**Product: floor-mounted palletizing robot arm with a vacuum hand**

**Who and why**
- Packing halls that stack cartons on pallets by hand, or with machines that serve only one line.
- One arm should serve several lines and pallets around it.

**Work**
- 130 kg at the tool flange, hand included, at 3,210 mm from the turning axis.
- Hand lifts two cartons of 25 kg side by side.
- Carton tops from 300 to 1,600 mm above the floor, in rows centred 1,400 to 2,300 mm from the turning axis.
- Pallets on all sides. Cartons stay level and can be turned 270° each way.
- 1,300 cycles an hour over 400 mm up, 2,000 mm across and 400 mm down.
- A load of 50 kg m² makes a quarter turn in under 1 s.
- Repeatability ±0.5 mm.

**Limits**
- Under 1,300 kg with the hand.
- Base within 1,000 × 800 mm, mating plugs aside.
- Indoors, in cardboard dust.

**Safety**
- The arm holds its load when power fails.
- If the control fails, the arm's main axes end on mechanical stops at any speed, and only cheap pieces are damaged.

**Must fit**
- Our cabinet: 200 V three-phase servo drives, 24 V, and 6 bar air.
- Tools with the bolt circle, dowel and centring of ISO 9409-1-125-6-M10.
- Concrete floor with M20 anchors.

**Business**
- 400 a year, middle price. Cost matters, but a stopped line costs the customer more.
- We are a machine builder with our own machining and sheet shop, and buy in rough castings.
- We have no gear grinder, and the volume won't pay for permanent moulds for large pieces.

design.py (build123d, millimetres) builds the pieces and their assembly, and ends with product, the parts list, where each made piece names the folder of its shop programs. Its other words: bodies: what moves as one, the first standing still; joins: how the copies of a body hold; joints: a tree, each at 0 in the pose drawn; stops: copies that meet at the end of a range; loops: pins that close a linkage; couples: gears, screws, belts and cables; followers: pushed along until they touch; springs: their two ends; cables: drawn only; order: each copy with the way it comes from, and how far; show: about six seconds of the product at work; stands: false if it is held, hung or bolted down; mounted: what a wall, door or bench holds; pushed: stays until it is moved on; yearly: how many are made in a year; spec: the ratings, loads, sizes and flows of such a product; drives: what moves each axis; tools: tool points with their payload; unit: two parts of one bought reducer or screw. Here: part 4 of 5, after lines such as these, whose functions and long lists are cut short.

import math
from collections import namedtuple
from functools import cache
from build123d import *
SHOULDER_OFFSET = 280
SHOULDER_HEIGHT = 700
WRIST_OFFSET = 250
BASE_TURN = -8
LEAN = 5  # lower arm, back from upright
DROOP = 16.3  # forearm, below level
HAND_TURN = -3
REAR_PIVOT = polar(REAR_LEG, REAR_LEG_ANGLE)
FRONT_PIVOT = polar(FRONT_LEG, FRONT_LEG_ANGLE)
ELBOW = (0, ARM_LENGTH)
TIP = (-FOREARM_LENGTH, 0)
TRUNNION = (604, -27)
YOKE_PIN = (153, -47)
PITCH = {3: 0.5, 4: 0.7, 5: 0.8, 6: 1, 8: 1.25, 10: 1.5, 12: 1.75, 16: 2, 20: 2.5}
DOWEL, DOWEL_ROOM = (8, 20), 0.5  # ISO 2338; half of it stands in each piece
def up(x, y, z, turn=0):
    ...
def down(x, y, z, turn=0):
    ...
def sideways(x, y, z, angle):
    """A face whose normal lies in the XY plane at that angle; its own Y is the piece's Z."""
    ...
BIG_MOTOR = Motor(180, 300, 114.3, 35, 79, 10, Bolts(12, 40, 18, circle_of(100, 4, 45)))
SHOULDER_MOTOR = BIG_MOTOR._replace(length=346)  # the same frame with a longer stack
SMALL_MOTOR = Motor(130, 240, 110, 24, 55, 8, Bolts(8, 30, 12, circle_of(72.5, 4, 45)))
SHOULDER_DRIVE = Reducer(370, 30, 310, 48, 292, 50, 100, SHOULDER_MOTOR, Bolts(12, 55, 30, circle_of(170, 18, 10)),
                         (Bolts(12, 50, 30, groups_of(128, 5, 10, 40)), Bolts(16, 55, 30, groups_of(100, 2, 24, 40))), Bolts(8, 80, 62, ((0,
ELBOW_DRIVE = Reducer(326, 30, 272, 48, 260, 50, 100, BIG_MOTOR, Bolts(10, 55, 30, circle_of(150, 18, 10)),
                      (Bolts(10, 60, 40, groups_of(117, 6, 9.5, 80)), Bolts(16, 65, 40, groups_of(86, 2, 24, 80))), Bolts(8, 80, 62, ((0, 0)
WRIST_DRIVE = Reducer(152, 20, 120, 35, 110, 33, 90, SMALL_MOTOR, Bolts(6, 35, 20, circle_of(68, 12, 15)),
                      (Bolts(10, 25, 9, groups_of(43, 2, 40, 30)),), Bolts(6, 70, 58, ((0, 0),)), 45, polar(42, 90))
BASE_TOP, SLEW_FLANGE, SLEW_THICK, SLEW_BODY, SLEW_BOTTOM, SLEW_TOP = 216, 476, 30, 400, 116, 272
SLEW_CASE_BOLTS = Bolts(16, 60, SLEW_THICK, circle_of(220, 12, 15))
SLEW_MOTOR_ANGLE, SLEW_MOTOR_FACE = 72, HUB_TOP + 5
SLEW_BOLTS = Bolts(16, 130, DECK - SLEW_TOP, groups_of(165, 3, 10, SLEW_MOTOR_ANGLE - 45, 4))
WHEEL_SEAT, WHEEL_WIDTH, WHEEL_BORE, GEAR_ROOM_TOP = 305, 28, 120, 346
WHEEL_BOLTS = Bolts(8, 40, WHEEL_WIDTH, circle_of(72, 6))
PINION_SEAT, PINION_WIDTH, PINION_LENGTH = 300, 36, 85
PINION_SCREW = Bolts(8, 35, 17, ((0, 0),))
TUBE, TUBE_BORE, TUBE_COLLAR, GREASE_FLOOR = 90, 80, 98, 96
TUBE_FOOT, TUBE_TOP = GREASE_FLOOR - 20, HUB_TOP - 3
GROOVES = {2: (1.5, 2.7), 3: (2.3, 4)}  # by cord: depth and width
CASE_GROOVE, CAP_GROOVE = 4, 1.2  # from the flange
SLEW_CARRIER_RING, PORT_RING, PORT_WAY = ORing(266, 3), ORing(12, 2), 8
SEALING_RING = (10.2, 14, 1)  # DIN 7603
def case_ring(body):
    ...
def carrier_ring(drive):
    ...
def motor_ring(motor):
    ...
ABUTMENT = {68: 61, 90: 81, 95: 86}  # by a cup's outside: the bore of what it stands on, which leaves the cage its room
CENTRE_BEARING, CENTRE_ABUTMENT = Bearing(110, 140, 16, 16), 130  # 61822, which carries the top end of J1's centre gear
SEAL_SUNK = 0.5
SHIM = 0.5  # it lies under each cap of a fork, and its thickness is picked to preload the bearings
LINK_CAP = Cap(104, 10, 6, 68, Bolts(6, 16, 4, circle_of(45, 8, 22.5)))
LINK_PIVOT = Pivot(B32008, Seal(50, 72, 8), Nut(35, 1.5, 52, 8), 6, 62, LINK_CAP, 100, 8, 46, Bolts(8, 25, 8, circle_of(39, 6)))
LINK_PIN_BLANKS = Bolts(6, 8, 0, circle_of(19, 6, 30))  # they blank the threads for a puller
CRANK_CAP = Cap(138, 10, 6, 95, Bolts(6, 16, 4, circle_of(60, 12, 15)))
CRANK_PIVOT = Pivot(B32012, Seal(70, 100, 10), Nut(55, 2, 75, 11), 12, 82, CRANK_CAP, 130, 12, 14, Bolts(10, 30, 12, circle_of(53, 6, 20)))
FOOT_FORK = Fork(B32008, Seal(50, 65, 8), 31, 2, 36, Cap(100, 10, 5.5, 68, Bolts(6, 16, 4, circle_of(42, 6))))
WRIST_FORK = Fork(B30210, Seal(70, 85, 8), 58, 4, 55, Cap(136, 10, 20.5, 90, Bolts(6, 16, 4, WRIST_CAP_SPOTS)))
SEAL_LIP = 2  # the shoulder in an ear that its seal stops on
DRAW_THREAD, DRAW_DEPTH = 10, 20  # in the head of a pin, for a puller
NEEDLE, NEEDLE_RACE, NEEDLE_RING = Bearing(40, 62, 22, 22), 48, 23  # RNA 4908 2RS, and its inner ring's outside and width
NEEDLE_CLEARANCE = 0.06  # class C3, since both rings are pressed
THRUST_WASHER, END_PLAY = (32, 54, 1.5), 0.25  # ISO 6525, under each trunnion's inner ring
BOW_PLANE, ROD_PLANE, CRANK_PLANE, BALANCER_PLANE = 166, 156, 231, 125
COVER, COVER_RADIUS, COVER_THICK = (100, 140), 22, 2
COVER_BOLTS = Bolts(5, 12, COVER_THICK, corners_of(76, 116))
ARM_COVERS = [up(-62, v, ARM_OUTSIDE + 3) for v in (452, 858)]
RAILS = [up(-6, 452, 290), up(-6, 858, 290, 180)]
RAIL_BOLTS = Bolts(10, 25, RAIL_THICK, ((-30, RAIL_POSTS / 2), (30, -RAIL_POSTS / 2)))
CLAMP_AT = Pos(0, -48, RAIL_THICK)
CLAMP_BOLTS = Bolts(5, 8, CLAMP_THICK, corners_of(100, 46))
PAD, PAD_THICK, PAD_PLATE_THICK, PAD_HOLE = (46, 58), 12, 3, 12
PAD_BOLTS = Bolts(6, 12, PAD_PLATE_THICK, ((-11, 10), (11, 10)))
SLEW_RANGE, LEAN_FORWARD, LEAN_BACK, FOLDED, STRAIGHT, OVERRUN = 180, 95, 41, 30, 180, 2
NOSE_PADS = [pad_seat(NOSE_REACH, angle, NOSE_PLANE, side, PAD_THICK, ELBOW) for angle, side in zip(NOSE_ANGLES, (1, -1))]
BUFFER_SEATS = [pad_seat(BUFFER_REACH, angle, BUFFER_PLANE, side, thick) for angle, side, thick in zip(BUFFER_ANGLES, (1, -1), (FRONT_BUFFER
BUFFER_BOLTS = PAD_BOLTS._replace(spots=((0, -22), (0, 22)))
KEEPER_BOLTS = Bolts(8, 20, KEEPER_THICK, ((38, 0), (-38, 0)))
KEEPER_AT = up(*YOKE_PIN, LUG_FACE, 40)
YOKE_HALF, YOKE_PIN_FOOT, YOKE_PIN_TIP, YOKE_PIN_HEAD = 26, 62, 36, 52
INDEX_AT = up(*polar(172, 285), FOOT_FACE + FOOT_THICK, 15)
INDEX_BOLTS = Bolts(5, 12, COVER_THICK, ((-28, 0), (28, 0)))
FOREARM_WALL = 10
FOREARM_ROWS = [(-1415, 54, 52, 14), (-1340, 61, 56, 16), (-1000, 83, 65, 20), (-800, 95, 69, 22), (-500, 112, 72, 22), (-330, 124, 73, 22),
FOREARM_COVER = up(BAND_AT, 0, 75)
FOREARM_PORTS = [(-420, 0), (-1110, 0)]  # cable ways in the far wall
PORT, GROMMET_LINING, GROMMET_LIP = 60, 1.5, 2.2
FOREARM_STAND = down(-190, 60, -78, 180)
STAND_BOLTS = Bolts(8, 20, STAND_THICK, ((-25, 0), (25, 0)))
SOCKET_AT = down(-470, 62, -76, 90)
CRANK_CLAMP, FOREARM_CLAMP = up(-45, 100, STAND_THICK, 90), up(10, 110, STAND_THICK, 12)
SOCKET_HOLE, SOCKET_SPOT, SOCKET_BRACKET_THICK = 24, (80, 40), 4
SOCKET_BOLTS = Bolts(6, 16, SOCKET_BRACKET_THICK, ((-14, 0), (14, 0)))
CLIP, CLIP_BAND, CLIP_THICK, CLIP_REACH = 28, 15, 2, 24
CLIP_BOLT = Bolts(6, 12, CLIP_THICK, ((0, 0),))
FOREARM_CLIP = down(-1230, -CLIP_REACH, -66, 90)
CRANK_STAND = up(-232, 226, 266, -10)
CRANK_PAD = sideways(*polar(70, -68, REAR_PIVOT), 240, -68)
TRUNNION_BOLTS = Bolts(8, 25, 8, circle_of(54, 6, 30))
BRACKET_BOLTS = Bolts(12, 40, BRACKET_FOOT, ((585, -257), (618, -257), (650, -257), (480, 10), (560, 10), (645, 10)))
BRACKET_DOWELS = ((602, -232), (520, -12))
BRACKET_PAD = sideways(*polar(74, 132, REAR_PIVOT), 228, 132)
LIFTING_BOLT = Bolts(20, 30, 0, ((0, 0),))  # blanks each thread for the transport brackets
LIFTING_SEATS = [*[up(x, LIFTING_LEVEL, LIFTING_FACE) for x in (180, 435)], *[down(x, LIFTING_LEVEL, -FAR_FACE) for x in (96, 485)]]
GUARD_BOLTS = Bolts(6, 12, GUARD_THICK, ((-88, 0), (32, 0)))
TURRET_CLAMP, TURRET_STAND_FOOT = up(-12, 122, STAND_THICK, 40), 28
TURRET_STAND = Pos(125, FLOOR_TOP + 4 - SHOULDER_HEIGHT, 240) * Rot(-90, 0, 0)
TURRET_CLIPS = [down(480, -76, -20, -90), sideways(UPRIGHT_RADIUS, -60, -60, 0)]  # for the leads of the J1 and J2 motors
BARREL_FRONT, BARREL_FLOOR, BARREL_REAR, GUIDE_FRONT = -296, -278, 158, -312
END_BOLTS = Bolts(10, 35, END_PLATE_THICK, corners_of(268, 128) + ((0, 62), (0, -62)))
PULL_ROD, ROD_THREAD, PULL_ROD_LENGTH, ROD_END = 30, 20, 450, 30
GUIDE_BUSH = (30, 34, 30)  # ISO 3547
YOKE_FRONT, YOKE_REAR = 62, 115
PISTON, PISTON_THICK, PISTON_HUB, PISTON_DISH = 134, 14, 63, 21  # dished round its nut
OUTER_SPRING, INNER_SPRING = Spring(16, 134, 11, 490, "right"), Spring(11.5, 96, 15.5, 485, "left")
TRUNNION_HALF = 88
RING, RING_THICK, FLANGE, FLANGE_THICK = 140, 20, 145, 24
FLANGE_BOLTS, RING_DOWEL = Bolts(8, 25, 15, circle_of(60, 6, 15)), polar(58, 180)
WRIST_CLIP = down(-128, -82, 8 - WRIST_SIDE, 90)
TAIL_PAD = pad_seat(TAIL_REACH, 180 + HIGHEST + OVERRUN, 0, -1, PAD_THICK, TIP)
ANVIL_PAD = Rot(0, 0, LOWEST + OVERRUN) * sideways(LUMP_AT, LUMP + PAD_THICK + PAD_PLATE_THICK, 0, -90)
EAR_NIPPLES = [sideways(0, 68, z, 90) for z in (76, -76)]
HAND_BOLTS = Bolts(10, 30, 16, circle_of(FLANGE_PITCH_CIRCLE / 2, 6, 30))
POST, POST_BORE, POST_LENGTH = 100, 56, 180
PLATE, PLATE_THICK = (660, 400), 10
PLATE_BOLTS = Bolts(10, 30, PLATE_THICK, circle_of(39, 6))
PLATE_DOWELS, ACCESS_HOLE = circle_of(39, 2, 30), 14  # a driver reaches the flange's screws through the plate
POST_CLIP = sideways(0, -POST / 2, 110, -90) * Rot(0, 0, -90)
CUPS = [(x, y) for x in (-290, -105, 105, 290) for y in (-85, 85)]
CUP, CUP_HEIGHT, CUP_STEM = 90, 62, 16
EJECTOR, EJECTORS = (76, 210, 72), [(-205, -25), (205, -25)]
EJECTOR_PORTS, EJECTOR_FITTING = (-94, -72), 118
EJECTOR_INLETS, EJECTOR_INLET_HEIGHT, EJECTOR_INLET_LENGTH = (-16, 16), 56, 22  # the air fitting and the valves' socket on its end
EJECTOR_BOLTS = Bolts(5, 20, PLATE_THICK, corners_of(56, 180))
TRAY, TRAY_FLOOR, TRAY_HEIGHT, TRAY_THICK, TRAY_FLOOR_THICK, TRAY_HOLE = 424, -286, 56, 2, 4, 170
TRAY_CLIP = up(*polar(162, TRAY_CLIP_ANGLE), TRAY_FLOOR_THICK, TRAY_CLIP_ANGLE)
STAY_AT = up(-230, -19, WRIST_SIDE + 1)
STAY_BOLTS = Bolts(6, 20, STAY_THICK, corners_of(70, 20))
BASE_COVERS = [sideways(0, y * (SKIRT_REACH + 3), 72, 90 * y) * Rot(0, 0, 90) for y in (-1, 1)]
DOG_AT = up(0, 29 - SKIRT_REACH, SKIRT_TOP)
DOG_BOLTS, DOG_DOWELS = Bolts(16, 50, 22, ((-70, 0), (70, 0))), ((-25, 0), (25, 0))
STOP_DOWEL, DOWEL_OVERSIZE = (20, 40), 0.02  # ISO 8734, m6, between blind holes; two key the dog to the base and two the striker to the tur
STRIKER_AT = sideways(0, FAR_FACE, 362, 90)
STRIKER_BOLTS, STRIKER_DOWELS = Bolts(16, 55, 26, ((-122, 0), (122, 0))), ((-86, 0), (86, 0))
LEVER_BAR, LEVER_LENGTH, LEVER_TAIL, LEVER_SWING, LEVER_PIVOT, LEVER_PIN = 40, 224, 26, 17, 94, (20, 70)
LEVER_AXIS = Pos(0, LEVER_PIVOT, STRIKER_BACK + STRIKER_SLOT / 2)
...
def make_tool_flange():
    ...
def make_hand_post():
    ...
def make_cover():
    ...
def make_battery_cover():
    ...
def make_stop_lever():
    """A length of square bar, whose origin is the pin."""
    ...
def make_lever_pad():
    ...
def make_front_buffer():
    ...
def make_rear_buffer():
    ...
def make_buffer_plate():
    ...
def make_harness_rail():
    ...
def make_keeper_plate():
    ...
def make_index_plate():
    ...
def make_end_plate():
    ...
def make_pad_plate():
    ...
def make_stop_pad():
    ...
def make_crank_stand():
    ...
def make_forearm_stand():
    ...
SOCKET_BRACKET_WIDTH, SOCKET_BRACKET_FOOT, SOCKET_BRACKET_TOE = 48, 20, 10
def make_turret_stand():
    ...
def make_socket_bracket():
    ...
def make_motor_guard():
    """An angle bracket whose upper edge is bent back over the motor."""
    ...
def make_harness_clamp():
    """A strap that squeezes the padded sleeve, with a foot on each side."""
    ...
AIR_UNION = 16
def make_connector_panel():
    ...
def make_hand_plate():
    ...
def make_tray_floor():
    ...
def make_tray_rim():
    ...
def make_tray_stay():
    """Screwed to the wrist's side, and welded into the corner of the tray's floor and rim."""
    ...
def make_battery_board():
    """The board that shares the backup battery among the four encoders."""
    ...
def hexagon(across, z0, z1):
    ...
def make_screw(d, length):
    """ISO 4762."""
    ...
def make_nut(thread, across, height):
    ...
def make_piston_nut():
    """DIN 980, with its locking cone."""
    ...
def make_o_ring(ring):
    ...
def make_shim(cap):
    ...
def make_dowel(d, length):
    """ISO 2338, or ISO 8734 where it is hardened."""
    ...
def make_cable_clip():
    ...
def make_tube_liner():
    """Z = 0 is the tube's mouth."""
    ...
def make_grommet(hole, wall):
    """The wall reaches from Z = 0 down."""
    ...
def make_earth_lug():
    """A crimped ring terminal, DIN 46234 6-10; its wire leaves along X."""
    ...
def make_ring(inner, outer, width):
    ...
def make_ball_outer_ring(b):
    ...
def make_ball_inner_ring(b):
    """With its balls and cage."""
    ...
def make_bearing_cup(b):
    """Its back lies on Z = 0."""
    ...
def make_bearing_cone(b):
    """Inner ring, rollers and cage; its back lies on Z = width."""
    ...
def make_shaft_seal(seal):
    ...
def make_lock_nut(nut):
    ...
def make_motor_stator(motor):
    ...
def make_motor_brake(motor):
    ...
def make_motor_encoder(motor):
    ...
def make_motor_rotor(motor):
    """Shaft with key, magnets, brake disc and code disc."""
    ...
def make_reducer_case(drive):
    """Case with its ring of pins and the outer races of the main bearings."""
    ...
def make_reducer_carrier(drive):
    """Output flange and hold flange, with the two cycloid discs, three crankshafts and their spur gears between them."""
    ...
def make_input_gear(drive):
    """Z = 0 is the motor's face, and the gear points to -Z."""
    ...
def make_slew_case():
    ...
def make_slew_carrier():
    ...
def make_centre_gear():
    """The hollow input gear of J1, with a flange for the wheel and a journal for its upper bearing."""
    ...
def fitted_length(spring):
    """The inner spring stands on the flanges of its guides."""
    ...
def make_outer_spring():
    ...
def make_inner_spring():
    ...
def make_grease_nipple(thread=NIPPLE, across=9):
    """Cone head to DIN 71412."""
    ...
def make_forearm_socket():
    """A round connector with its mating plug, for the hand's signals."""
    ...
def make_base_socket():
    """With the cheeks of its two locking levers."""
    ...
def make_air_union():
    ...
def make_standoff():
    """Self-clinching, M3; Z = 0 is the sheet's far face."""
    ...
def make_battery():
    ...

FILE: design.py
def make_suction_cup():
    """Bellows cup on a bulkhead stem; Z = 0 is the plate's underside."""
    lip = -CUP_HEIGHT
    return turned([(8, 26), (CUP_STEM, 26), (CUP_STEM, 0), (26, 0), (26, -8), (50, -9), (50, -20), (64, -24), (CUP - 2, -38), (CUP - 2, -41), (62, -46), (CUP, lip + 3), (CUP, lip),
                   (CUP - 5, lip), (54, -46), (CUP - 12, -39), (44, -24), (8, -24)])


CUP_TEE_TOP = 42


def make_cup_tee():
    with BuildPart() as tee:
        add([barrel(8, 18, 26), hexagon(13, 26, 32), barrel(11, 32, CUP_TEE_TOP)])
        add(Pos(0, 0, CUP_TEE_TOP) * Rot(90, 0, 0) * barrel(13, -20, 20))
    return tee.part


def make_ejector():
    """A multistage ejector with supply and release valves and a vacuum switch."""
    width, length, height = EJECTOR
    with BuildPart() as ejector:
        add(slab(oblong(width, length, 3), 0, height, 2, 0))
        add([slab(oblong(22, 50, 2, (x, -length / 2 - 24)), 0, height - 16, 1, 0) for x in (-25, 0, 25)])
        add([slab(oblong(16, 26, 2, (x, -length / 2 - 32)), 0, height + 6, 2, 0) for x in (-25, 0, 25)])
        add([barrel(16, 0, EJECTOR_FITTING, (0, y)) for y in EJECTOR_PORTS])
        add([sideways(x, length / 2, EJECTOR_INLET_HEIGHT, 90) * barrel(d, -2, EJECTOR_INLET_LENGTH) for x, d in zip(EJECTOR_INLETS, (18, 14))])
        add([barrel(EJECTOR_BOLTS.d, 0, 14, spot) for spot in EJECTOR_BOLTS.spots], mode=Mode.SUBTRACT)
    return ejector.part


BASE = Rot(0, 0, BASE_TURN)
TURRET = Pos(-SHOULDER_OFFSET, 0, SHOULDER_HEIGHT) * Rot(90, 0, 0)
ARM = TURRET * Rot(0, 0, -LEAN)
HEAD_AXIS = ARM * Pos(ELBOW)
CRANK = HEAD_AXIS * Rot(0, 0, LEAN)
FOREARM = CRANK * Rot(0, 0, DROOP)
BOW = TURRET * Pos(REAR_PIVOT) * Rot(0, 0, -LEAN)
ROD = CRANK * Pos(FRONT_PIVOT) * Rot(0, 0, DROOP)
WRIST = FOREARM * Pos(TIP) * Rot(0, 0, -DROOP)
OUTPUT = WRIST * WRIST_SEAT * up(0, 0, WRIST_DRIVE.out, -HAND_TURN)
TOOL = OUTPUT * Pos(0, 0, RING_THICK + FLANGE_THICK)
HAND = TOOL * down(0, 0, POST_LENGTH + PLATE_THICK)


def pull_at(lean):
    """From the yoke's pin to the trunnions."""
    return Vector(TRUNNION) - (Rot(0, 0, -lean) * Pos(YOKE_PIN)).position


PULL = pull_at(LEAN)
STROKE = [reach - PULL.length for reach in (Vector(TRUNNION).length - Vector(YOKE_PIN).length, pull_at(-LEAN_FORWARD).length)]  # from dead centre to full lean
BALANCER = TURRET * up(*TRUNNION, BALANCER_PLANE, math.degrees(math.atan2(PULL.Y, PULL.X)))
YOKE = BALANCER * Pos(-PULL.length, 0)
SPRING_LENGTH = YOKE_REAR + PULL_ROD_LENGTH + PISTON_DISH - PULL.length - BARREL_FLOOR
FLIP = Rot(180, 0, 0)
PANEL_FRAME = BASE * PANEL_AT
BATTERY_COVER = BASE * BASE_COVERS[1]
LEVER = STRIKER_AT * LEVER_AXIS
TRAY_AT = WRIST * Pos(-WRIST_OFFSET, TRAY_FLOOR) * Rot(-90, 0, 0)
SOCKET_BRACKET = FOREARM * SOCKET_AT
SOCKET = SOCKET_BRACKET * Pos(0, -SOCKET_BRACKET_FOOT, 0) * Rot(90, 0, 0) * Pos(*SOCKET_SPOT, SOCKET_BRACKET_THICK)
TURRET_CLAMP_AT = TURRET * TURRET_STAND * Pos(0, -TURRET_STAND_FOOT, 0) * Rot(90, 0, 0) * TURRET_CLAMP

CLAMPS = [(TURRET_CLAMP_AT, "turret"), *[(ARM * rail * CLAMP_AT, "lower arm") for rail in RAILS], (CRANK * CRANK_STAND * CRANK_CLAMP, "crank"), (FOREARM * FOREARM_STAND * FOREARM_CLAMP, "forearm"),
          (BASE * BASE_CLAMP, "base")]
CLIPS = [*[(TURRET * place, "turret") for place in TURRET_CLIPS], (FOREARM * FOREARM_CLIP, "forearm"), (WRIST * WRIST_CLIP, "wrist"), (TRAY_AT * TRAY_CLIP, "wrist"), (TOOL * POST_CLIP, "hand")]
COVERS = [*[(ARM * place, "lower arm") for place in ARM_COVERS], (FOREARM * FOREARM_COVER, "forearm"), (BASE * BASE_COVERS[0], "base")]
PADS = [(TURRET * BRACKET_PAD, "turret"), (CRANK * CRANK_PAD, "crank"), *[(ARM * place, "lower arm") for place in NOSE_PADS], (FOREARM * TAIL_PAD, "forearm"), (WRIST * ANVIL_PAD, "wrist")]
# name, sizes, seat, the body that carries the case, the body that it turns, and the turn of the motor on its four screws
DRIVES = [("Shoulder", SHOULDER_DRIVE, TURRET * SHOULDER_SEAT, "turret", "lower arm", 0), ("Elbow", ELBOW_DRIVE, FOREARM * ELBOW_SEAT, "forearm", "lower arm", 180),
          ("Wrist", WRIST_DRIVE, WRIST * WRIST_SEAT, "wrist", "hand", 90)]
MOTORS = {name: motor_seat(seat, drive) * Rot(0, 0, turn) for name, drive, seat, _, _, turn in DRIVES} | {"Slew": TURRET * SLEW_MOTOR}
MOTOR_FRAMES = {name: drive.motor for name, drive, *_ in DRIVES} | {"Slew": BIG_MOTOR}
SLEW_ROTOR = MOTORS["Slew"]
PINION = SLEW_ROTOR * Pos(0, 0, PINION_SEAT - SLEW_MOTOR_FACE)
# place, the body of the eye, the body of the pin, and the place of the cap's screws
LINK_PIVOTS = [(CRANK * Pos(REAR_PIVOT) * REAR_PIVOT_AT, "bow link", "crank", BOW * Pos(ELBOW) * REAR_PIVOT_AT), (CRANK * Pos(FRONT_PIVOT) * FRONT_PIVOT_AT, "upper rod", "crank", ROD * FRONT_PIVOT_AT),
               (WRIST * Pos(FRONT_PIVOT) * HORN_PIVOT_AT, "upper rod", "wrist", ROD * Pos(TIP) * HORN_PIVOT_AT)]
CRANK_PIVOTS = [(HEAD_AXIS * CRANK_PIVOT_AT, "crank", "lower arm", CRANK * CRANK_PIVOT_AT)]
SPRINGS = {"Outer spring": OUTER_SPRING, "Inner spring": INNER_SPRING}
BARREL_FLOORS = [BALANCER * place * down(0, 0, -BARREL_FLOOR) for place in BARRELS]
YOKE_PIN_AT = ARM * up(*YOKE_PIN, YOKE_PIN_FOOT)
DRAINS = [(TURRET * SLEW_DRAIN, "turret"), (TURRET * SHOULDER_DRAIN, "turret"), (FOREARM * ELBOW_DRAIN, "forearm"), (WRIST * WRIST_VENT, "wrist"), (OUTPUT * WRIST_DRAIN, "hand")]


def on_far_wall(x):
    """The outside of the forearm's far wall, which slopes with the taper."""
    (x0, _, w0, _), (x1, _, w1, _) = sorted(eased(FOREARM_ROWS, 5), key=lambda row: abs(row[0] - x))[:2]
    return down(x, 0, -w0) * Rot(0, -math.degrees(math.atan((w1 - w0) / (x1 - x0))), 0)


# ================================================================ where each copy stands, and the body that it moves with
AT = {
    "Base": [(BASE, "base")], "Stop dog": [(BASE * DOG_AT, "base")], "Cable tube": [(BASE, "base")], "Slew reducer case": [(BASE, "base")],
    "Slew reducer carrier": [(Pos(), "turret")], "Centre gear": [(Rot(0, 0, SLEW_MOTOR_ANGLE), "centre gear")], "Slew wheel": [(up(0, 0, WHEEL_SEAT, SLEW_MOTOR_ANGLE), "centre gear")],
    "Slew pinion": [(PINION, "slew rotor")], "Pinion washer": [(PINION, "slew rotor")], "Tube seal": [(down(0, 0, SLEW_SEAL_TOP), "turret")],
    "Centre bearing outer ring": [(up(0, 0, GEAR_ROOM_TOP), "turret")], "Centre bearing inner ring": [(up(0, 0, GEAR_ROOM_TOP), "centre gear")],
    "Tube liner": [(BASE * up(0, 0, TUBE_TOP), "base"), (BASE * down(0, 0, TUBE_FOOT), "base")],
    "Striker": [(STRIKER_AT, "turret")], "Stop lever": [(LEVER, "stop lever")], "Lever pad": [(LEVER * place, "stop lever") for place in LEVER_PADS], "Lever pin": [(LEVER * Pos(0, 0, -LEVER_PIN[1] / 2), "turret")],
    "Stop dowel": [(place * Pos(*spot, -STOP_DOWEL[1] / 2), body) for place, spots, body in ((BASE * DOG_AT, DOG_DOWELS, "base"), (STRIKER_AT, STRIKER_DOWELS, "turret")) for spot in spots],
    "Buffer plate": [(ARM * place, "lower arm") for place in BUFFER_SEATS], "Motor guard": [(TURRET * GUARD_AT, "turret")],
    **{name: [(ARM * place * Pos(0, 0, PAD_PLATE_THICK), "lower arm")] for name, place in zip(("Front buffer", "Rear buffer"), BUFFER_SEATS)},
    "Turret": [(TURRET, "turret")], "Link bracket": [(TURRET, "turret")], "Lower arm": [(ARM, "lower arm")], "Forearm": [(FOREARM, "forearm")], "Crank": [(CRANK, "crank")],
    "Bow link": [(BOW, "bow link")], "Upper rod": [(ROD, "upper rod")], "Wrist housing": [(WRIST, "wrist")],
    "Balancer housing": [(BALANCER, "balancer")], "End plate": [(BALANCER * END_PLATE_AT, "balancer")], "Yoke": [(YOKE, "pull rods")],
    "Guide bush": [(BALANCER * place * Pos(0, 0, -GUIDE_FRONT - GUIDE_BUSH[2] - 1), "balancer") for place in BARRELS],
    "Pull rod": [(YOKE * place, "pull rods") for place in YOKE_RODS], "Piston": [(YOKE * place * Pos(0, 0, PULL_ROD_LENGTH), "pull rods") for place in YOKE_RODS],
    "Piston nut": [(YOKE * place * Pos(0, 0, PULL_ROD_LENGTH + PISTON_THICK), "pull rods") for place in YOKE_RODS],
    **{name: [(place * Pos(0, 0, (SPRING_LENGTH - fitted_length(spring)) / 2), "balancer") for place in BARREL_FLOORS] for name, spring in SPRINGS.items()},
    "Spring guide": [*[(place, "balancer") for place in BARREL_FLOORS], *[(place * down(0, 0, SPRING_LENGTH), "pull rods") for place in BARREL_FLOORS]],
    "Trunnion": [(TURRET * place, "turret") for place in TRUNNION_SEATS],
    "Thrust washer": [(BALANCER * side * Pos(0, 0, WASHER_FLOOR), "balancer") for side in SIDES],
    "Needle bearing": [*[(BALANCER * side * Pos(0, 0, TRUNNION_HALF - NEEDLE.width), "balancer") for side in SIDES], (YOKE * Pos(0, 0, -NEEDLE.width / 2), "pull rods")],
    "Needle inner ring": [*[(BALANCER * side * Pos(0, 0, RING_FOOT), "turret") for side in SIDES], (YOKE * Pos(0, 0, -NEEDLE_RING / 2), "lower arm")],
    "Yoke pin": [(YOKE_PIN_AT, "lower arm")], "Pin nipple": [(YOKE_PIN_AT * YOKE_PIN_TOP, "lower arm")], "Keeper plate": [(ARM * KEEPER_AT, "lower arm")], "Index plate": [(ARM * INDEX_AT, "lower arm")],
    "Output ring": [(OUTPUT, "hand")], "Tool flange": [(TOOL, "hand")], "Flange dowel": [(TOOL * DOWEL_AT * Pos(0, 0, -FLANGE_DOWEL[1] / 2), "hand")], "Hand post": [(TOOL, "hand")], "Hand plate": [(HAND, "hand")],
    "Dowel": [(place * Pos(*spot, -DOWEL[1] / 2), body) for place, spots, body in ((TURRET * BRACKET_SEAT, BRACKET_DOWELS, "turret"), (OUTPUT * Pos(0, 0, RING_THICK), [RING_DOWEL], "hand"),
                                                                                  (TOOL * Pos(0, 0, POST_LENGTH), PLATE_DOWELS, "hand")) for spot in spots],
    "Ejector": [(HAND * up(*spot, PLATE_THICK), "hand") for spot in EJECTORS],
    **{name: [(HAND * up(*spot, z), "hand") for spot in CUPS] for name, z in (("Suction cup", 0), ("Cup nut", PLATE_THICK), ("Cup tee", 0))},
    "Tray floor": [(TRAY_AT, "wrist")], "Tray rim": [(TRAY_AT * up(0, 0, TRAY_FLOOR_THICK, -92), "wrist")], "Tray stay": [(WRIST * STAY_AT, "wrist")],
    "Tray grommet": [(TRAY_AT * Pos(0, 0, TRAY_FLOOR_THICK), "wrist")], "Port grommet": [(FOREARM * on_far_wall(x), "forearm") for x, _ in FOREARM_PORTS],
    "Sealing ring": DRAINS, "Earth lug": [(PANEL_FRAME * EARTH_AT, "base")], "Pad plate": PADS, "Stop pad": [(place * Pos(0, 0, PAD_PLATE_THICK), body) for place, body in PADS],
    "Cover": COVERS, "Battery cover": [(BATTERY_COVER, "base")], "Cable clip": CLIPS, "Harness clamp": CLAMPS, "Harness rail": [(ARM * place, "lower arm") for place in RAILS],
    "Turret stand": [(TURRET * TURRET_STAND, "turret")], "Crank stand": [(CRANK * CRANK_STAND, "crank")], "Forearm stand": [(FOREARM * FOREARM_STAND, "forearm")],
    "Socket bracket": [(SOCKET_BRACKET, "forearm")], "Forearm socket": [(SOCKET, "forearm")], "Socket nut": [(SOCKET * down(0, 0, -SOCKET_BRACKET_THICK), "forearm")],
    "Connector panel": [(PANEL_FRAME, "base")], **{name: [(PANEL_FRAME * place * Pos(0, 0, PANEL_THICK), "base") for place in places] for name, places in (("Base socket", SOCKETS[:3]), ("Signal socket", SOCKETS[3:]))},
    "Air union": [(PANEL_FRAME * up(*spot, PANEL_THICK), "base") for spot in AIR_PORTS], "Union nut": [(PANEL_FRAME * down(*spot, 0), "base") for spot in AIR_PORTS],
    "Standoff": [(BATTERY_COVER * place * Pos(0, 0, -STANDOFF - COVER_THICK), "base") for place in STANDOFFS],
    "Battery board": [(BATTERY_COVER * BOARD_AT, "base")], "Battery": [(BATTERY_COVER * BATTERY_AT, "base")],
    "Grease nipple": [(BASE * SLEW_FILL, "base"), (ARM * SHOULDER_FILL, "lower arm"), (ARM * ELBOW_FILL, "lower arm"), (WRIST * WRIST_FILL, "wrist"),
                      *[(TURRET * place * TRUNNION_NIPPLE, "turret") for place in TRUNNION_SEATS], *[(WRIST * place, "wrist") for place in EAR_NIPPLES]],
    "Slew motor rotor": [(SLEW_ROTOR, "slew rotor")], **{f"Slew motor {part}": [(MOTORS["Slew"], "turret")] for part in ("stator", "brake", "encoder")},
}
# Screws: the set, and each face that it goes into.
SCREWS = {
    "Dog screw": (DOG_BOLTS, AT["Stop dog"]), "Slew case screw": (SLEW_CASE_BOLTS, [(BASE * Pos(0, 0, BASE_TOP), "base")]),
    "Wheel screw": (WHEEL_BOLTS, AT["Slew wheel"]), "Turret screw": (SLEW_BOLTS, [(Pos(0, 0, SLEW_TOP), "turret")]), "Slew motor screw": (BIG_MOTOR.bolts, AT["Slew motor stator"]),
    "Pinion screw": (PINION_SCREW, [(SLEW_ROTOR * down(0, 0, -BIG_MOTOR.shaft_length), "slew rotor")]),
    "Bracket screw": (BRACKET_BOLTS, [(TURRET * BRACKET_SEAT, "turret")]), "Lifting bolt": (LIFTING_BOLT, [(TURRET * place, "turret") for place in LIFTING_SEATS]),
    "Trunnion screw": (TRUNNION_BOLTS, AT["Trunnion"]), "End plate screw": (END_BOLTS, AT["End plate"]), "Barrel screw": (BARREL_SCREWS, [(BALANCER * BARREL_SCREW_SEAT, "balancer")]),
    "Keeper screw": (KEEPER_BOLTS, AT["Keeper plate"]), "Index screw": (INDEX_BOLTS, AT["Index plate"]),
    "Hand screw": (HAND_BOLTS, AT["Hand post"]), "Plate screw": (PLATE_BOLTS, [(TOOL * Pos(0, 0, POST_LENGTH), "hand")]), "Ejector screw": (EJECTOR_BOLTS, [(place * FLIP, "hand") for place, _ in AT["Ejector"]]),
    "Stay screw": (STAY_BOLTS, AT["Tray stay"]), "Cover screw": (COVER_BOLTS, COVERS + AT["Battery cover"]), "Pad screw": (PAD_BOLTS, PADS), "Clamp screw": (CLAMP_BOLTS, CLAMPS), "Rail screw": (RAIL_BOLTS, AT["Harness rail"]),
    "Stand screw": (STAND_BOLTS, AT["Turret stand"] + AT["Crank stand"] + AT["Forearm stand"]), "Socket bracket screw": (SOCKET_BOLTS, [(FOREARM * SOCKET_AT, "forearm")]),
    "Panel screw": (PANEL_BOLTS, AT["Connector panel"]), "Socket screw": (SOCKET_FLANGE_BOLTS, AT["Base socket"] + AT["Signal socket"]), "Earth screw": (EARTH_SCREW, AT["Earth lug"]),
    "Board screw": (BOARD_BOLTS, AT["Battery board"]), "Battery screw": (BATTERY_BOLTS, AT["Battery"]),
    "Drain plug": (PLUG, DRAINS), "Blanking screw": (BLANKING_SCREW, [(WRIST * WRIST_PLUG, "wrist"), (ARM * ARM_PLUG, "lower arm"), (ARM * FOOT_PLUG, "lower arm")]),
    "Striker screw": (STRIKER_BOLTS, AT["Striker"]), "Buffer screw": (BUFFER_BOLTS, AT["Buffer plate"]), "Guard screw": (GUARD_BOLTS, AT["Motor guard"]), "Clip screw": (CLIP_BOLT, CLIPS),
    "Flange screw": (FLANGE_BOLTS, [(OUTPUT * Pos(0, 0, RING_THICK), "hand")]), "Link pin blank": (LINK_PIN_BLANKS, [(place * LINK_PIN_BACK, pin) for place, _, pin, _ in LINK_PIVOTS]),
}
O_RINGS = {}


def on_spigot(name, ring, faces, below):
    O_RINGS[name], AT[name] = ring, [(place * Pos(0, 0, -below - GROOVES[ring.cord][1] / 2), body) for place, body in faces]


def in_face(name, ring, place, body):
    O_RINGS[name], AT[name] = ring, [(place * Pos(0, 0, -GROOVES[ring.cord][0] / 2), body)]


on_spigot("Slew case O-ring", case_ring(SLEW_BODY), [(Pos(0, 0, BASE_TOP), "base")], CASE_GROOVE)
in_face("Slew carrier O-ring", SLEW_CARRIER_RING, Pos(0, 0, SLEW_TOP), "turret")
in_face("Slew motor O-ring", motor_ring(BIG_MOTOR), MOTORS["Slew"] * FLIP, "turret")
for name, drive, seat, fixed, moving, _ in DRIVES:
    carrier = {"Shoulder": ARM * SHOULDER_SEAT, "Elbow": HEAD_AXIS * ELBOW_SEAT, "Wrist": OUTPUT * Pos(0, 0, -drive.out)}[name]
    motor, rotor = MOTORS[name], f"{name.lower()} rotor"
    AT |= {f"{name} reducer case": [(seat, fixed)], f"{name} reducer carrier": [(carrier, moving)], f"{name} input gear": [(motor, rotor)], f"{name} motor rotor": [(motor, rotor)]}
    AT |= {f"{name} motor {part}": [(motor, fixed)] for part in ("stator", "brake", "encoder")}
    SCREWS |= {f"{name} case screw": (drive.case_bolts, [(seat, fixed)]), f"{name} motor screw": (drive.motor.bolts, [(motor, fixed)]),
               f"{name} draw screw": (drive.draw_screw, [(motor * down(0, 0, -drive.motor.shaft_length), rotor)])}
    SCREWS |= {f"{name} {kind} screw": (bolts, [(carrier * Pos(0, 0, drive.out), moving)]) for kind, bolts in zip(("link", "main"), drive.link_bolts)}
    on_spigot(f"{name} case O-ring", case_ring(drive.body), [(seat, fixed)], CASE_GROOVE)
    in_face(f"{name} carrier O-ring", carrier_ring(drive), carrier * Pos(0, 0, drive.out), moving)
    in_face(f"{name} port O-ring", PORT_RING, carrier * Pos(*drive.port, drive.out), moving)
    in_face(f"{name} motor O-ring", motor_ring(drive.motor), motor * FLIP, fixed)
for name, pivot, places in (("Link", LINK_PIVOT, LINK_PIVOTS), ("Crank", CRANK_PIVOT, CRANK_PIVOTS)):
    first, last = bearing_stack(pivot)
    bearings = (down(0, 0, first + pivot.bearing.width), up(0, 0, last - pivot.bearing.width))
    AT |= {f"{name} pin": [(place, pin) for place, _, pin, _ in places], f"{name} seal": [(place * Pos(0, 0, SEAL_SUNK), eye) for place, eye, _, _ in places],
           f"{name} bearing cup": [(place * b, eye) for place, eye, _, _ in places for b in bearings], f"{name} bearing cone": [(place * b, pin) for place, _, pin, _ in places for b in bearings],
           f"{name} lock nut": [(place * Pos(0, 0, last), pin) for place, _, pin, _ in places], f"{name} cap": [(cap * Pos(0, 0, pivot.eye), eye) for _, eye, _, cap in places]}
    SCREWS |= {f"{name} cap screw": (pivot.cap.bolts, AT[f"{name} cap"]), f"{name} pin screw": (pivot.pin_bolts, [(pin_seat(place) if name == "Link" else place * STUB_FLANGE, pin) for place, _, pin, _ in places])}
for name, fork, place, ears, eye in (("Bracket", FOOT_FORK, TURRET * FOOT_FORK_AT * FLIP, "turret", "bow link"), ("Wrist", WRIST_FORK, WRIST, "wrist", "forearm")):
    sides = [place * side for side in SIDES]
    AT |= {f"{name} pin": [(place, eye)], f"{name} sleeve": [(sides[1], eye)], f"{name} seal": [(side * Pos(0, 0, fork.half_eye + fork.gap + SEAL_LIP), ears) for side in sides],
           f"{name} bearing cup": [(side * down(0, 0, cup_back(fork)), ears) for side in sides], f"{name} bearing cone": [(side * down(0, 0, cup_back(fork)), eye) for side in sides],
           f"{name} shim": [(side * Pos(0, 0, cup_back(fork)), ears) for side in sides], f"{name} cap": [(side * Pos(0, 0, fork_width(fork)), ears) for side in sides]}
    SCREWS[f"{name} cap screw"] = (fork.cap.bolts, AT[f"{name} cap"])
CAPS = {"Link": LINK_CAP, "Crank": CRANK_CAP, "Bracket": FOOT_FORK.cap, "Wrist": WRIST_FORK.cap}
for name, cap in CAPS.items():
    on_spigot(f"{name} cap O-ring", cap_ring(cap), AT[f"{name} cap"], CAP_GROOVE)
AT |= {name: [(place * Pos(*spot, bolts.grip), body) for place, body in faces for spot in bolts.spots] for name, (bolts, faces) in SCREWS.items()}


def copies(name, piece=None):
    piece = piece or (make_o_ring(O_RINGS[name]) if name in O_RINGS else make_screw(*SCREWS[name][0][:2]))
    return [place * piece for place, _ in AT[name]]


if __name__ == "__main__":
    assembly = Compound(children=[
        *copies("Base", make_base()),  # Base
        *copies("Turret", make_turret()),  # Turret
        *copies("Link bracket", make_link_bracket()),  # Link bracket
        *copies("Lower arm", make_lower_arm()),  # Lower arm
        *copies("Forearm", make_forearm()),  # Forearm
        *copies("Crank", make_crank()),  # Crank
        *copies("Bow link", make_bow_link()),  # Bow link
        *copies("Upper rod", make_upper_rod()),  # Upper rod
        *copies("Wrist housing", make_wrist_housing()),  # Wrist housing
        *copies("Stop dog", make_stop_dog()),  # Stop dog
        *copies("Stop lever", make_stop_lever()),  # Stop lever
        *copies("Lever pin", make_lever_pin()),  # Lever pin
        *copies("Lever pad", make_lever_pad()),  # Lever pad
        *copies("Striker", make_striker()),  # Striker
        *copies("Stop dowel", make_dowel(STOP_DOWEL[0] + DOWEL_OVERSIZE, STOP_DOWEL[1])),  # Stop dowel
        *copies("Front buffer", make_front_buffer()),  # Front buffer
        *copies("Rear buffer", make_rear_buffer()),  # Rear buffer
        *copies("Buffer plate", make_buffer_plate()),  # Buffer plate
        *copies("Motor guard", make_motor_guard()),  # Motor guard
        *copies("Cable tube", make_cable_tube()),  # Cable tube
        *copies("Tube liner", make_tube_liner()),  # Tube liner
        *copies("Slew reducer case", make_slew_case()),  # Slew reducer case
        *copies("Slew reducer carrier", make_slew_carrier()),  # Slew reducer carrier
        *copies("Centre gear", make_centre_gear()),  # Centre gear
        *copies("Centre bearing outer ring", make_ball_outer_ring(CENTRE_BEARING)),  # Centre bearing outer ring
        *copies("Centre bearing inner ring", make_ball_inner_ring(CENTRE_BEARING)),  # Centre bearing inner ring
        *copies("Slew wheel", make_slew_wheel()),  # Slew wheel
        *copies("Slew pinion", make_slew_pinion()),  # Slew pinion
        *copies("Pinion washer", make_pinion_washer()),  # Pinion washer
        *copies("Tube seal", make_shaft_seal(SLEW_SEAL)),  # Tube seal
        *copies("Slew motor stator", make_motor_stator(BIG_MOTOR)),  # Slew motor stator
        *copies("Slew motor brake", make_motor_brake(BIG_MOTOR)),  # Slew motor brake
        *copies("Slew motor encoder", make_motor_encoder(BIG_MOTOR)),  # Slew motor encoder
        *copies("Slew motor rotor", make_motor_rotor(BIG_MOTOR)),  # Slew motor rotor
        *copies("Shoulder motor stator", make_motor_stator(SHOULDER_MOTOR)),  # Shoulder motor stator
        *copies("Shoulder motor brake", make_motor_brake(SHOULDER_MOTOR)),  # Shoulder motor brake
        *copies("Shoulder motor encoder", make_motor_encoder(SHOULDER_MOTOR)),  # Shoulder motor encoder
        *copies("Shoulder motor rotor", make_motor_rotor(SHOULDER_MOTOR)),  # Shoulder motor rotor
        *copies("Shoulder reducer case", make_reducer_case(SHOULDER_DRIVE)),  # Shoulder reducer case
        *copies("Shoulder reducer carrier", make_reducer_carrier(SHOULDER_DRIVE)),  # Shoulder reducer carrier
        *copies("Shoulder input gear", make_input_gear(SHOULDER_DRIVE)),  # Shoulder input gear
        *copies("Elbow motor stator", make_motor_stator(BIG_MOTOR)),  # Elbow motor stator
        *copies("Elbow motor brake", make_motor_brake(BIG_MOTOR)),  # Elbow motor brake
        *copies("Elbow motor encoder", make_motor_encoder(BIG_MOTOR)),  # Elbow motor encoder
        *copies("Elbow motor rotor", make_motor_rotor(BIG_MOTOR)),  # Elbow motor rotor
        *copies("Elbow reducer case", make_reducer_case(ELBOW_DRIVE)),  # Elbow reducer case
        *copies("Elbow reducer carrier", make_reducer_carrier(ELBOW_DRIVE)),  # Elbow reducer carrier
        *copies("Elbow input gear", make_input_gear(ELBOW_DRIVE)),  # Elbow input gear
        *copies("Wrist motor stator", make_motor_stator(SMALL_MOTOR)),  # Wrist motor stator
        *copies("Wrist motor brake", make_motor_brake(SMALL_MOTOR)),  # Wrist motor brake
        *copies("Wrist motor encoder", make_motor_encoder(SMALL_MOTOR)),  # Wrist motor encoder
        *copies("Wrist motor rotor", make_motor_rotor(SMALL_MOTOR)),  # Wrist motor rotor
        *copies("Wrist reducer case", make_reducer_case(WRIST_DRIVE)),  # Wrist reducer case
        *copies("Wrist reducer carrier", make_reducer_carrier(WRIST_DRIVE)),  # Wrist reducer carrier
        *copies("Wrist input gear", make_input_gear(WRIST_DRIVE)),  # Wrist input gear
        *copies("Link pin", make_link_pin()),  # Link pin
        *copies("Link cap", make_link_cap()),  # Link cap
        *copies("Link seal", make_shaft_seal(LINK_PIVOT.seal)),  # Link seal
        *copies("Link bearing cup", make_bearing_cup(LINK_PIVOT.bearing)),  # Link bearing cup
        *copies("Link bearing cone", make_bearing_cone(LINK_PIVOT.bearing)),  # Link bearing cone
        *copies("Link lock nut", make_lock_nut(LINK_PIVOT.nut)),  # Link lock nut
        *copies("Crank pin", make_crank_pin()),  # Crank pin
        *copies("Crank cap", make_crank_cap()),  # Crank cap
        *copies("Crank seal", make_shaft_seal(CRANK_PIVOT.seal)),  # Crank seal
        *copies("Crank bearing cup", make_bearing_cup(CRANK_PIVOT.bearing)),  # Crank bearing cup
        *copies("Crank bearing cone", make_bearing_cone(CRANK_PIVOT.bearing)),  # Crank bearing cone
        *copies("Crank lock nut", make_lock_nut(CRANK_PIVOT.nut)),  # Crank lock nut
        *copies("Bracket pin", make_bracket_pin()),  # Bracket pin
        *copies("Bracket cap", make_bracket_cap()),  # Bracket cap
        *copies("Bracket seal", make_shaft_seal(FOOT_FORK.seal)),  # Bracket seal
        *copies("Bracket bearing cup", make_bearing_cup(FOOT_FORK.bearing)),  # Bracket bearing cup
        *copies("Bracket bearing cone", make_bearing_cone(FOOT_FORK.bearing)),  # Bracket bearing cone
        *copies("Bracket sleeve", make_bracket_sleeve()),  # Bracket sleeve
        *copies("Wrist pin", make_wrist_pin()),  # Wrist pin
        *copies("Wrist cap", make_wrist_cap()),  # Wrist cap
        *copies("Wrist seal", make_shaft_seal(WRIST_FORK.seal)),  # Wrist seal
        *copies("Wrist bearing cup", make_bearing_cup(WRIST_FORK.bearing)),  # Wrist bearing cup
        *copies("Wrist bearing cone", make_bearing_cone(WRIST_FORK.bearing)),  # Wrist bearing cone
        *copies("Wrist sleeve", make_wrist_sleeve()),  # Wrist sleeve
        *copies("Balancer housing", make_balancer_housing()),  # Balancer housing

        *copies("End plate", make_end_plate()),  # End plate
        *copies("Yoke", make_yoke()),  # Yoke
        *copies("Pull rod", make_pull_rod()),  # Pull rod
        *copies("Piston", make_piston()),  # Piston
        *copies("Outer spring", make_outer_spring()),  # Outer spring
        *copies("Inner spring", make_inner_spring()),  # Inner spring
        *copies("Spring guide", make_spring_guide()),  # Spring guide
        *copies("Trunnion", make_trunnion()),  # Trunnion
        *copies("Yoke pin", make_yoke_pin()),  # Yoke pin
        *copies("Keeper plate", make_keeper_plate()),  # Keeper plate
        *copies("Guide bush", make_ring(*GUIDE_BUSH)),  # Guide bush
        *copies("Piston nut", make_piston_nut()),  # Piston nut
        *copies("Needle bearing", make_ring(NEEDLE_RACE + NEEDLE_CLEARANCE, NEEDLE.outer, NEEDLE.width)),  # Needle bearing
        *copies("Needle inner ring", make_ring(NEEDLE.bore, NEEDLE_RACE, NEEDLE_RING)),  # Needle inner ring
        *copies("Thrust washer", hoop(*THRUST_WASHER[:2], 0, THRUST_WASHER[2])),  # Thrust washer
        *copies("Output ring", make_output_ring()),  # Output ring
        *copies("Tool flange", make_tool_flange()),  # Tool flange
        *copies("Hand post", make_hand_post()),  # Hand post
        *copies("Hand plate", make_hand_plate()),  # Hand plate
        *copies("Ejector", make_ejector()),  # Ejector
        *copies("Suction cup", make_suction_cup()),  # Suction cup
        *copies("Cup tee", make_cup_tee()),  # Cup tee
        *copies("Tray floor", make_tray_floor()),  # Tray floor
        *copies("Tray rim", make_tray_rim()),  # Tray rim
        *copies("Tray stay", make_tray_stay()),  # Tray stay
        *copies("Flange dowel", make_dowel(*FLANGE_DOWEL)),  # Flange dowel
        *copies("Dowel", make_dowel(*DOWEL)),  # Dowel
        *copies("Cup nut", make_nut(CUP_STEM, 24, 8)),  # Cup nut
        *copies("Cover", make_cover()),  # Cover
        *copies("Battery cover", make_battery_cover()),  # Battery cover
        *copies("Index plate", make_index_plate()),  # Index plate
        *copies("Stop pad", make_stop_pad()),  # Stop pad
        *copies("Harness clamp", make_harness_clamp()),  # Harness clamp
        *copies("Harness rail", make_harness_rail()),  # Harness rail
        *copies("Cable clip", make_cable_clip()),  # Cable clip
        *copies("Turret stand", make_turret_stand()),  # Turret stand
        *copies("Crank stand", make_crank_stand()),  # Crank stand
        *copies("Forearm stand", make_forearm_stand()),  # Forearm stand
        *copies("Socket bracket", make_socket_bracket()),  # Socket bracket
        *copies("Forearm socket", make_forearm_socket()),  # Forearm socket
        *copies("Connector panel", make_connector_panel()),  # Connector panel
        *copies("Base socket", make_base_socket()),  # Base socket
        *copies("Signal socket", make_base_socket()),  # Signal socket
        *copies("Air union", make_air_union()),  # Air union
        *copies("Standoff", make_standoff()),  # Standoff
        *copies("Battery board", make_battery_board()),  # Battery board
        *copies("Battery", make_battery()),  # Battery
        *copies("Grease nipple", make_grease_nipple()),  # Grease nipple
        *copies("Pin nipple", make_grease_nipple(DRAW_THREAD, 11)),  # Pin nipple
        *copies("Socket nut", make_nut(SOCKET_HOLE, 30, 6)),  # Socket nut
        *copies("Union nut", make_nut(AIR_UNION, 24, 8)),  # Union nut
        *copies("Pad plate", make_pad_plate()),  # Pad plate
        *copies("Earth lug", make_earth_lug()),  # Earth lug
        *copies("Sealing ring", hoop(*SEALING_RING[:2], 0, SEALING_RING[2])),  # Sealing ring
        *copies("Port grommet", make_grommet(PORT, FOREARM_WALL)),  # Port grommet
        *copies("Tray grommet", make_grommet(TRAY_HOLE, TRAY_FLOOR_THICK)),  # Tray grommet
        *copies("Bracket shim", make_shim(CAPS["Bracket"])),  # Bracket shim
        *copies("Wrist shim", make_shim(CAPS["Wrist"])),  # Wrist shim
        *copies("Slew case O-ring"),  # Slew case O-ring
        *copies("Slew carrier O-ring"),  # Slew carrier O-ring
        *copies("Slew motor O-ring"),  # Slew motor O-ring
        *copies("Shoulder case O-ring"),  # Shoulder case O-ring
        *copies("Shoulder carrier O-ring"),  # Shoulder carrier O-ring
        *copies("Shoulder port O-ring"),  # Shoulder port O-ring
        *copies("Shoulder motor O-ring"),  # Shoulder motor O-ring
        *copies("Elbow case O-ring"),  # Elbow case O-ring
        *copies("Elbow carrier O-ring"),  # Elbow carrier O-ring
        *copies("Elbow port O-ring"),  # Elbow port O-ring
        *copies("Elbow motor O-ring"),  # Elbow motor O-ring
        *copies("Wrist case O-ring"),  # Wrist case O-ring
        *copies("Wrist carrier O-ring"),  # Wrist carrier O-ring
        *copies("Wrist port O-ring"),  # Wrist port O-ring
        *copies("Wrist motor O-ring"),  # Wrist motor O-ring
        *copies("Link cap O-ring"),  # Link cap O-ring
        *copies("Crank cap O-ring"),  # Crank cap O-ring
        *copies("Bracket cap O-ring"),  # Bracket cap O-ring
        *copies("Wrist cap O-ring"),  # Wrist cap O-ring
        *copies("Dog screw"),  # Dog screw
        *copies("Slew case screw"),  # Slew case screw
        *copies("Wheel screw"),  # Wheel screw
        *copies("Turret screw"),  # Turret screw
        *copies("Slew motor screw"),  # Slew motor screw
        *copies("Pinion screw"),  # Pinion screw
        *copies("Bracket screw"),  # Bracket screw
        *copies("Lifting bolt"),  # Lifting bolt
        *copies("Trunnion screw"),  # Trunnion screw
        *copies("End plate screw"),  # End plate screw
        *copies("Barrel screw"),  # Barrel screw
        *copies("Keeper screw"),  # Keeper screw
        *copies("Index screw"),  # Index screw
        *copies("Hand screw"),  # Hand screw
        *copies("Plate screw"),  # Plate screw
        *copies("Ejector screw"),  # Ejector screw
        *copies("Stay screw"),  # Stay screw
        *copies("Cover screw"),  # Cover screw
        *copies("Pad screw"),  # Pad screw
        *copies("Clamp screw"),  # Clamp screw
        *copies("Rail screw"),  # Rail screw
        *copies("Stand screw"),  # Stand screw
        *copies("Socket bracket screw"),  # Socket bracket screw
        *copies("Panel screw"),  # Panel screw
        *copies("Socket screw"),  # Socket screw
        *copies("Earth screw"),  # Earth screw
        *copies("Board screw"),  # Board screw
        *copies("Battery screw"),  # Battery screw
        *copies("Drain plug"),  # Drain plug
        *copies("Blanking screw"),  # Blanking screw
        *copies("Striker screw"),  # Striker screw
        *copies("Buffer screw"),  # Buffer screw
        *copies("Guard screw"),  # Guard screw
        *copies("Clip screw"),  # Clip screw
        *copies("Flange screw"),  # Flange screw
        *copies("Link pin blank"),  # Link pin blank
        *copies("Shoulder case screw"),  # Shoulder case screw
        *copies("Shoulder motor screw"),  # Shoulder motor screw
        *copies("Shoulder draw screw"),  # Shoulder draw screw
        *copies("Shoulder link screw"),  # Shoulder link screw
        *copies("Shoulder main screw"),  # Shoulder main screw
        *copies("Elbow case screw"),  # Elbow case screw
        *copies("Elbow motor screw"),  # Elbow motor screw
        *copies("Elbow draw screw"),  # Elbow draw screw
        *copies("Elbow link screw"),  # Elbow link screw
        *copies("Elbow main screw"),  # Elbow main screw
        *copies("Wrist case screw"),  # Wrist case screw
        *copies("Wrist motor screw"),  # Wrist motor screw
        *copies("Wrist draw screw"),  # Wrist draw screw
        *copies("Wrist link screw"),  # Wrist link screw
        *copies("Link cap screw"),  # Link cap screw
        *copies("Link pin screw"),  # Link pin screw
        *copies("Crank cap screw"),  # Crank cap screw
        *copies("Crank pin screw"),  # Crank pin screw
        *copies("Bracket cap screw"),  # Bracket cap screw
        *copies("Wrist cap screw"),  # Wrist cap screw
    ])


# ================================================================ the product
def point(place, at=(0, 0, 0)):
    return [round(v, 3) for v in (place * Pos(at)).position]


def way(place, direction=(0, 0, 1)):
    return [round(v, 5) for v in (place * Pos(direction)).position - place.position]


def named(name, *numbers):
    return [f"{name}-{k}" for k in numbers or range(1, len(AT[name]) + 1)]


def put(names, *numbers, by=(0, 0, 1), travel=80):
    """A step of the order: those copies come in along a direction of the first one's own."""
    names = [names] if isinstance(names, str) else names
    return {"put": [copy for name in names for copy in named(name, *numbers)], "from": way(AT[names[0]][numbers[0] - 1 if numbers else 0][0], by), "travel": travel}


def fasten(name, *faces, deep=0):
    """A step for each face that the screws go into."""
    bolts, count = SCREWS[name][0], len(SCREWS[name][0].spots)
    return [put(name, *range((k - 1) * count + 1, k * count + 1), travel=bolts.length + 2 + deep) for k in faces or range(1, len(SCREWS[name][1]) + 1)]


def each(name, by=(0, 0, 1), travel=80):
    return [put(name, k + 1, by=by, travel=travel) for k in range(len(AT[name]))]


def group(name, steps, direction, travel):
    return [{"group": name, "steps": steps}, {"put": [f"@{name}"], "from": direction, "travel": travel}]


def motor_parts(name):
    return [f"{name} motor {part}" for part in ("stator", "brake", "encoder", "rotor")]


def sealed(names, ring, k=1, travel=30):
    """A piece is given its O-ring on the bench, and goes in with it."""
    names = [names] if isinstance(names, str) else names
    return group(f"{ring}-{k} fitted", [put(names, k), put(ring, k, by=BACK, travel=travel)], way(AT[names[0]][k - 1][0]), travel)


def fit_drive(name):
    return [*sealed([f"{name} reducer case", f"{name} reducer carrier", f"{name} input gear"], f"{name} case O-ring", travel=150), *fasten(f"{name} case screw"),
            put(f"{name} motor O-ring", by=BACK, travel=20), put(motor_parts(name), travel=130), *fasten(f"{name} motor screw"), *fasten(f"{name} draw screw"),
            put(f"{name} carrier O-ring", travel=20), put(f"{name} port O-ring", travel=20)]


def fit_pads(*numbers):
    return [*[put(name, k, travel=20) for name in ("Pad plate", "Stop pad") for k in numbers], *fasten("Pad screw", *numbers, deep=PAD_THICK)]


def fit_cap(name, k):
    return [*sealed(f"{name} cap", f"{name} cap O-ring", k), *fasten(f"{name} cap screw", k)]


def bearing_rings(name):
    return [f"{name} bearing cup", f"{name} bearing cone"]


def fit_eye(name, k):
    """On the bench, from the seal's side: the first bearing, packed with grease for life, and the seal."""
    return [put(bearing_rings(name), 2 * k - 1), put(f"{name} seal", k, by=BACK)]


def fit_pivot(name, k):
    """With the pin in the eye, from the cap's side: the second bearing, the nut that preloads both, and the cap."""
    return [put(bearing_rings(name), 2 * k), put(f"{name} lock nut", k, travel=30), *fit_cap(name, k)]


def fit_link_pin(k):
    return [put("Link pin", k, by=BACK, travel=130), *fasten("Link pin screw", k), *fasten("Link pin blank", k), *fit_pivot("Link", k)]


def fit_needle_pin(name, k, ring):
    """A pin has its bearing's inner ring pressed on at the bench, and carries it into the rollers."""
    return group(f"{name}-{k} with its ring", [put(name, k), put("Needle inner ring", ring, by=BACK)], way(AT[name][k - 1][0]), 150)


def fit_fork(name):
    steps = [put(f"{name} pin", travel=230), put(f"{name} sleeve")]
    for k in (1, 2):
        steps += [put(f"{name} seal", k), put(bearing_rings(name), k, by=BACK), put(f"{name} shim", k, travel=30), *fit_cap(name, k)]
    return steps


def thread(d, pitch, start, end, male=False):
    return {"male": male, "d": d, "pitch": pitch, "from": list(start), "to": list(end)}


def threads(bolts, z, depth):
    return [thread(bolts.d, PITCH[bolts.d], (*spot, z), (*spot, z - depth)) for spot in bolts.spots]


def made(material, finish, *names):
    return {name: {"folder": name.lower().replace(" ", "_"), "material": material, "finish": finish} for name in names}


def bought(name, finish="ground steel", material="steel", **more):
    return {"bought": name, "finish": finish, "material": material, **more}


def hinge(name, on, moves, place, axis=(0, 1, 0), **more):
    return {"name": name, "type": "hinge", "on": on, "moves": moves, "at": point(place), "axis": list(axis), **more}


CREAM, BLACK, BACK, UP = "#e6e3b4 paint", "#1d1e20 paint", (0, 0, -1), (0, 0, 1)
PLATED = ("Link cap screw", "Wrist cap screw", "Crank cap screw", "Bracket cap screw", "Link pin screw", "Link pin blank", "Stay screw")
pieces = {
    **made("ductile iron", CREAM, "Base", "Turret", "Link bracket", "Lower arm", "Balancer housing"), **made("ductile iron", BLACK, "Yoke", "Striker"),
    **made("alloy steel 42CrMo4", BLACK, "Stop dog"), **made("structural steel S355", "blackened steel", "Stop lever"), **made("TPU", "#e0a21c plastic", "Lever pad", "Front buffer", "Rear buffer"),
    **made("aluminium A356", CREAM, "Forearm", "Crank", "Bow link", "Upper rod", "Wrist housing"),  # heat-treated to T6
    **made("alloy steel 42CrMo4", "blackened steel", "Link pin", "Crank pin", "Trunnion"), **made("alloy steel 42CrMo4", "ground steel", "Bracket pin", "Wrist pin", "Yoke pin", "Lever pin"),
    **made("alloy steel 42CrMo4", "chrome", "Pull rod"), **made("steel C45", "blackened steel", "Link cap", "Crank cap", "Bracket cap", "Wrist cap", "Tool flange", "Piston", "Pinion washer"),
    **made("steel C45", "ground steel", "Bracket sleeve", "Wrist sleeve", "Cable tube"), **made("steel C45", CREAM, "Output ring"),
    **made("case-hardening steel 16MnCr5", "ground steel", "Slew wheel", "Slew pinion"), **made("spring steel", "blackened steel", *SPRINGS),
    **made("mild steel S235", BLACK, "Cover", "Battery cover", "Harness rail", "Harness clamp", "Keeper plate", "Index plate", "End plate", "Pad plate", "Buffer plate", "Motor guard",
           "Turret stand", "Crank stand", "Forearm stand", "Socket bracket", "Connector panel"),
    **made("stainless steel 304", "#6f7472 paint", "Tray floor", "Tray rim"), **made("stainless steel 304", "stainless steel", "Tray stay"),
    **made("aluminium 6061-T6", "aluminium", "Hand post", "Hand plate"), **made("rubber PU", "#e0a21c plastic", "Stop pad"),  # the pads are of 95 Shore A
    **made("FR4", "green plastic", "Battery board"), **made("acetal (POM)", "white plastic", "Spring guide"),
    **{name: {"bought": f"ISO4762 M{bolts.d}x{bolts.length}", "finish": "zinc steel" if name in PLATED else "blackened steel"} for name, (bolts, _) in SCREWS.items()},
    **{name: {"bought": "ORING {}x{}".format(*ring)} for name, ring in O_RINGS.items()},
    **{f"{name} shim": bought(f"shim ring {ABUTMENT[CAPS[name].bore]} x {CAPS[name].bore} x {SHIM}, steel") for name in ("Bracket", "Wrist")},
    "Tube liner": bought(f"push-in cable bushing for a tube of {TUBE_BORE} mm bore", "black plastic", "PA6"),
    "Cable clip": bought(f"rubber-lined P-clip DIN 3016, {CLIP} x {CLIP_BAND}, for M6", "black rubber", "zinc-plated steel and EPDM", grams=16),
    "Sealing ring": bought("flat sealing ring DIN 7603 10 x 14 x 1, copper, for M10", "copper", "copper, annealed", grams=0.64),
    "Earth lug": bought("uninsulated crimp ring terminal M6, 10 mm2", "tin", "copper, tinned", grams=2.3),
    "Port grommet": bought(f"rubber grommet for a {PORT} mm hole, {FOREARM_WALL} mm wall", "black rubber", "rubber", flexible=True),
    "Tray grommet": bought(f"rubber edge grommet for a {TRAY_HOLE} mm hole, {TRAY_FLOOR_THICK} mm panel", "black rubber", "rubber", flexible=True),
    "Tube seal": bought("metal-cased shaft seal with NBR lip, 90 x 110 x 12", "black rubber"), "Guide bush": bought("wrapped composite bush 30 x 34 x 30", "bronze", grams=44),
    "Needle bearing": bought("sealed needle roller bearing RNA 4908 2RS, 48 x 62 x 22, clearance C3", grams=150), "Needle inner ring": bought("hardened inner ring with grease hole, 40 x 48 x 23, matched to clearance C3", grams=95),
    "Thrust washer": bought("composite thrust washer {} x {} x {}".format(*THRUST_WASHER), "bronze"),
    **{f"Centre bearing {ring} ring": bought("deep groove ball bearing 61822, 110 x 140 x 16", grams=grams) for ring, grams in (("outer", 250), ("inner", 350))},
    "Piston nut": bought("all-metal self-locking nut DIN 980 M20", "zinc steel", threads=[thread(ROD_THREAD, 2.5, (0, 0, 0), (0, 0, PISTON_NUT))]),
    "Cup nut": {"bought": "ISO4035 M16"}, "Union nut": {"bought": "ISO4035 M16"},
    **{name: {"bought": "ISO2338 {}x{}".format(*size)} for name, size in (("Flange dowel", FLANGE_DOWEL), ("Dowel", DOWEL))},
    "Stop dowel": bought("hardened dowel pin ISO 8734 {} x {}".format(*STOP_DOWEL)),
    "Grease nipple": bought("cone-head grease nipple M6 with 9 mm hexagon", "zinc steel", threads=[thread(NIPPLE, 1, (0, 0, 0), (0, 0, -5.5), True)]),
    "Pin nipple": bought("cone-head grease nipple M10 x 1.5 with 11 mm hexagon", "zinc steel", threads=[thread(DRAW_THREAD, PITCH[DRAW_THREAD], (0, 0, 0), (0, 0, -5.5), True)]),
    "Forearm socket": bought("circular connector 14 pins with plug, 24 V 3 A", "nickel", "aluminium", grams=210, threads=[thread(SOCKET_HOLE, 1.5, (0, 0, 0), (0, 0, -16), True)]),
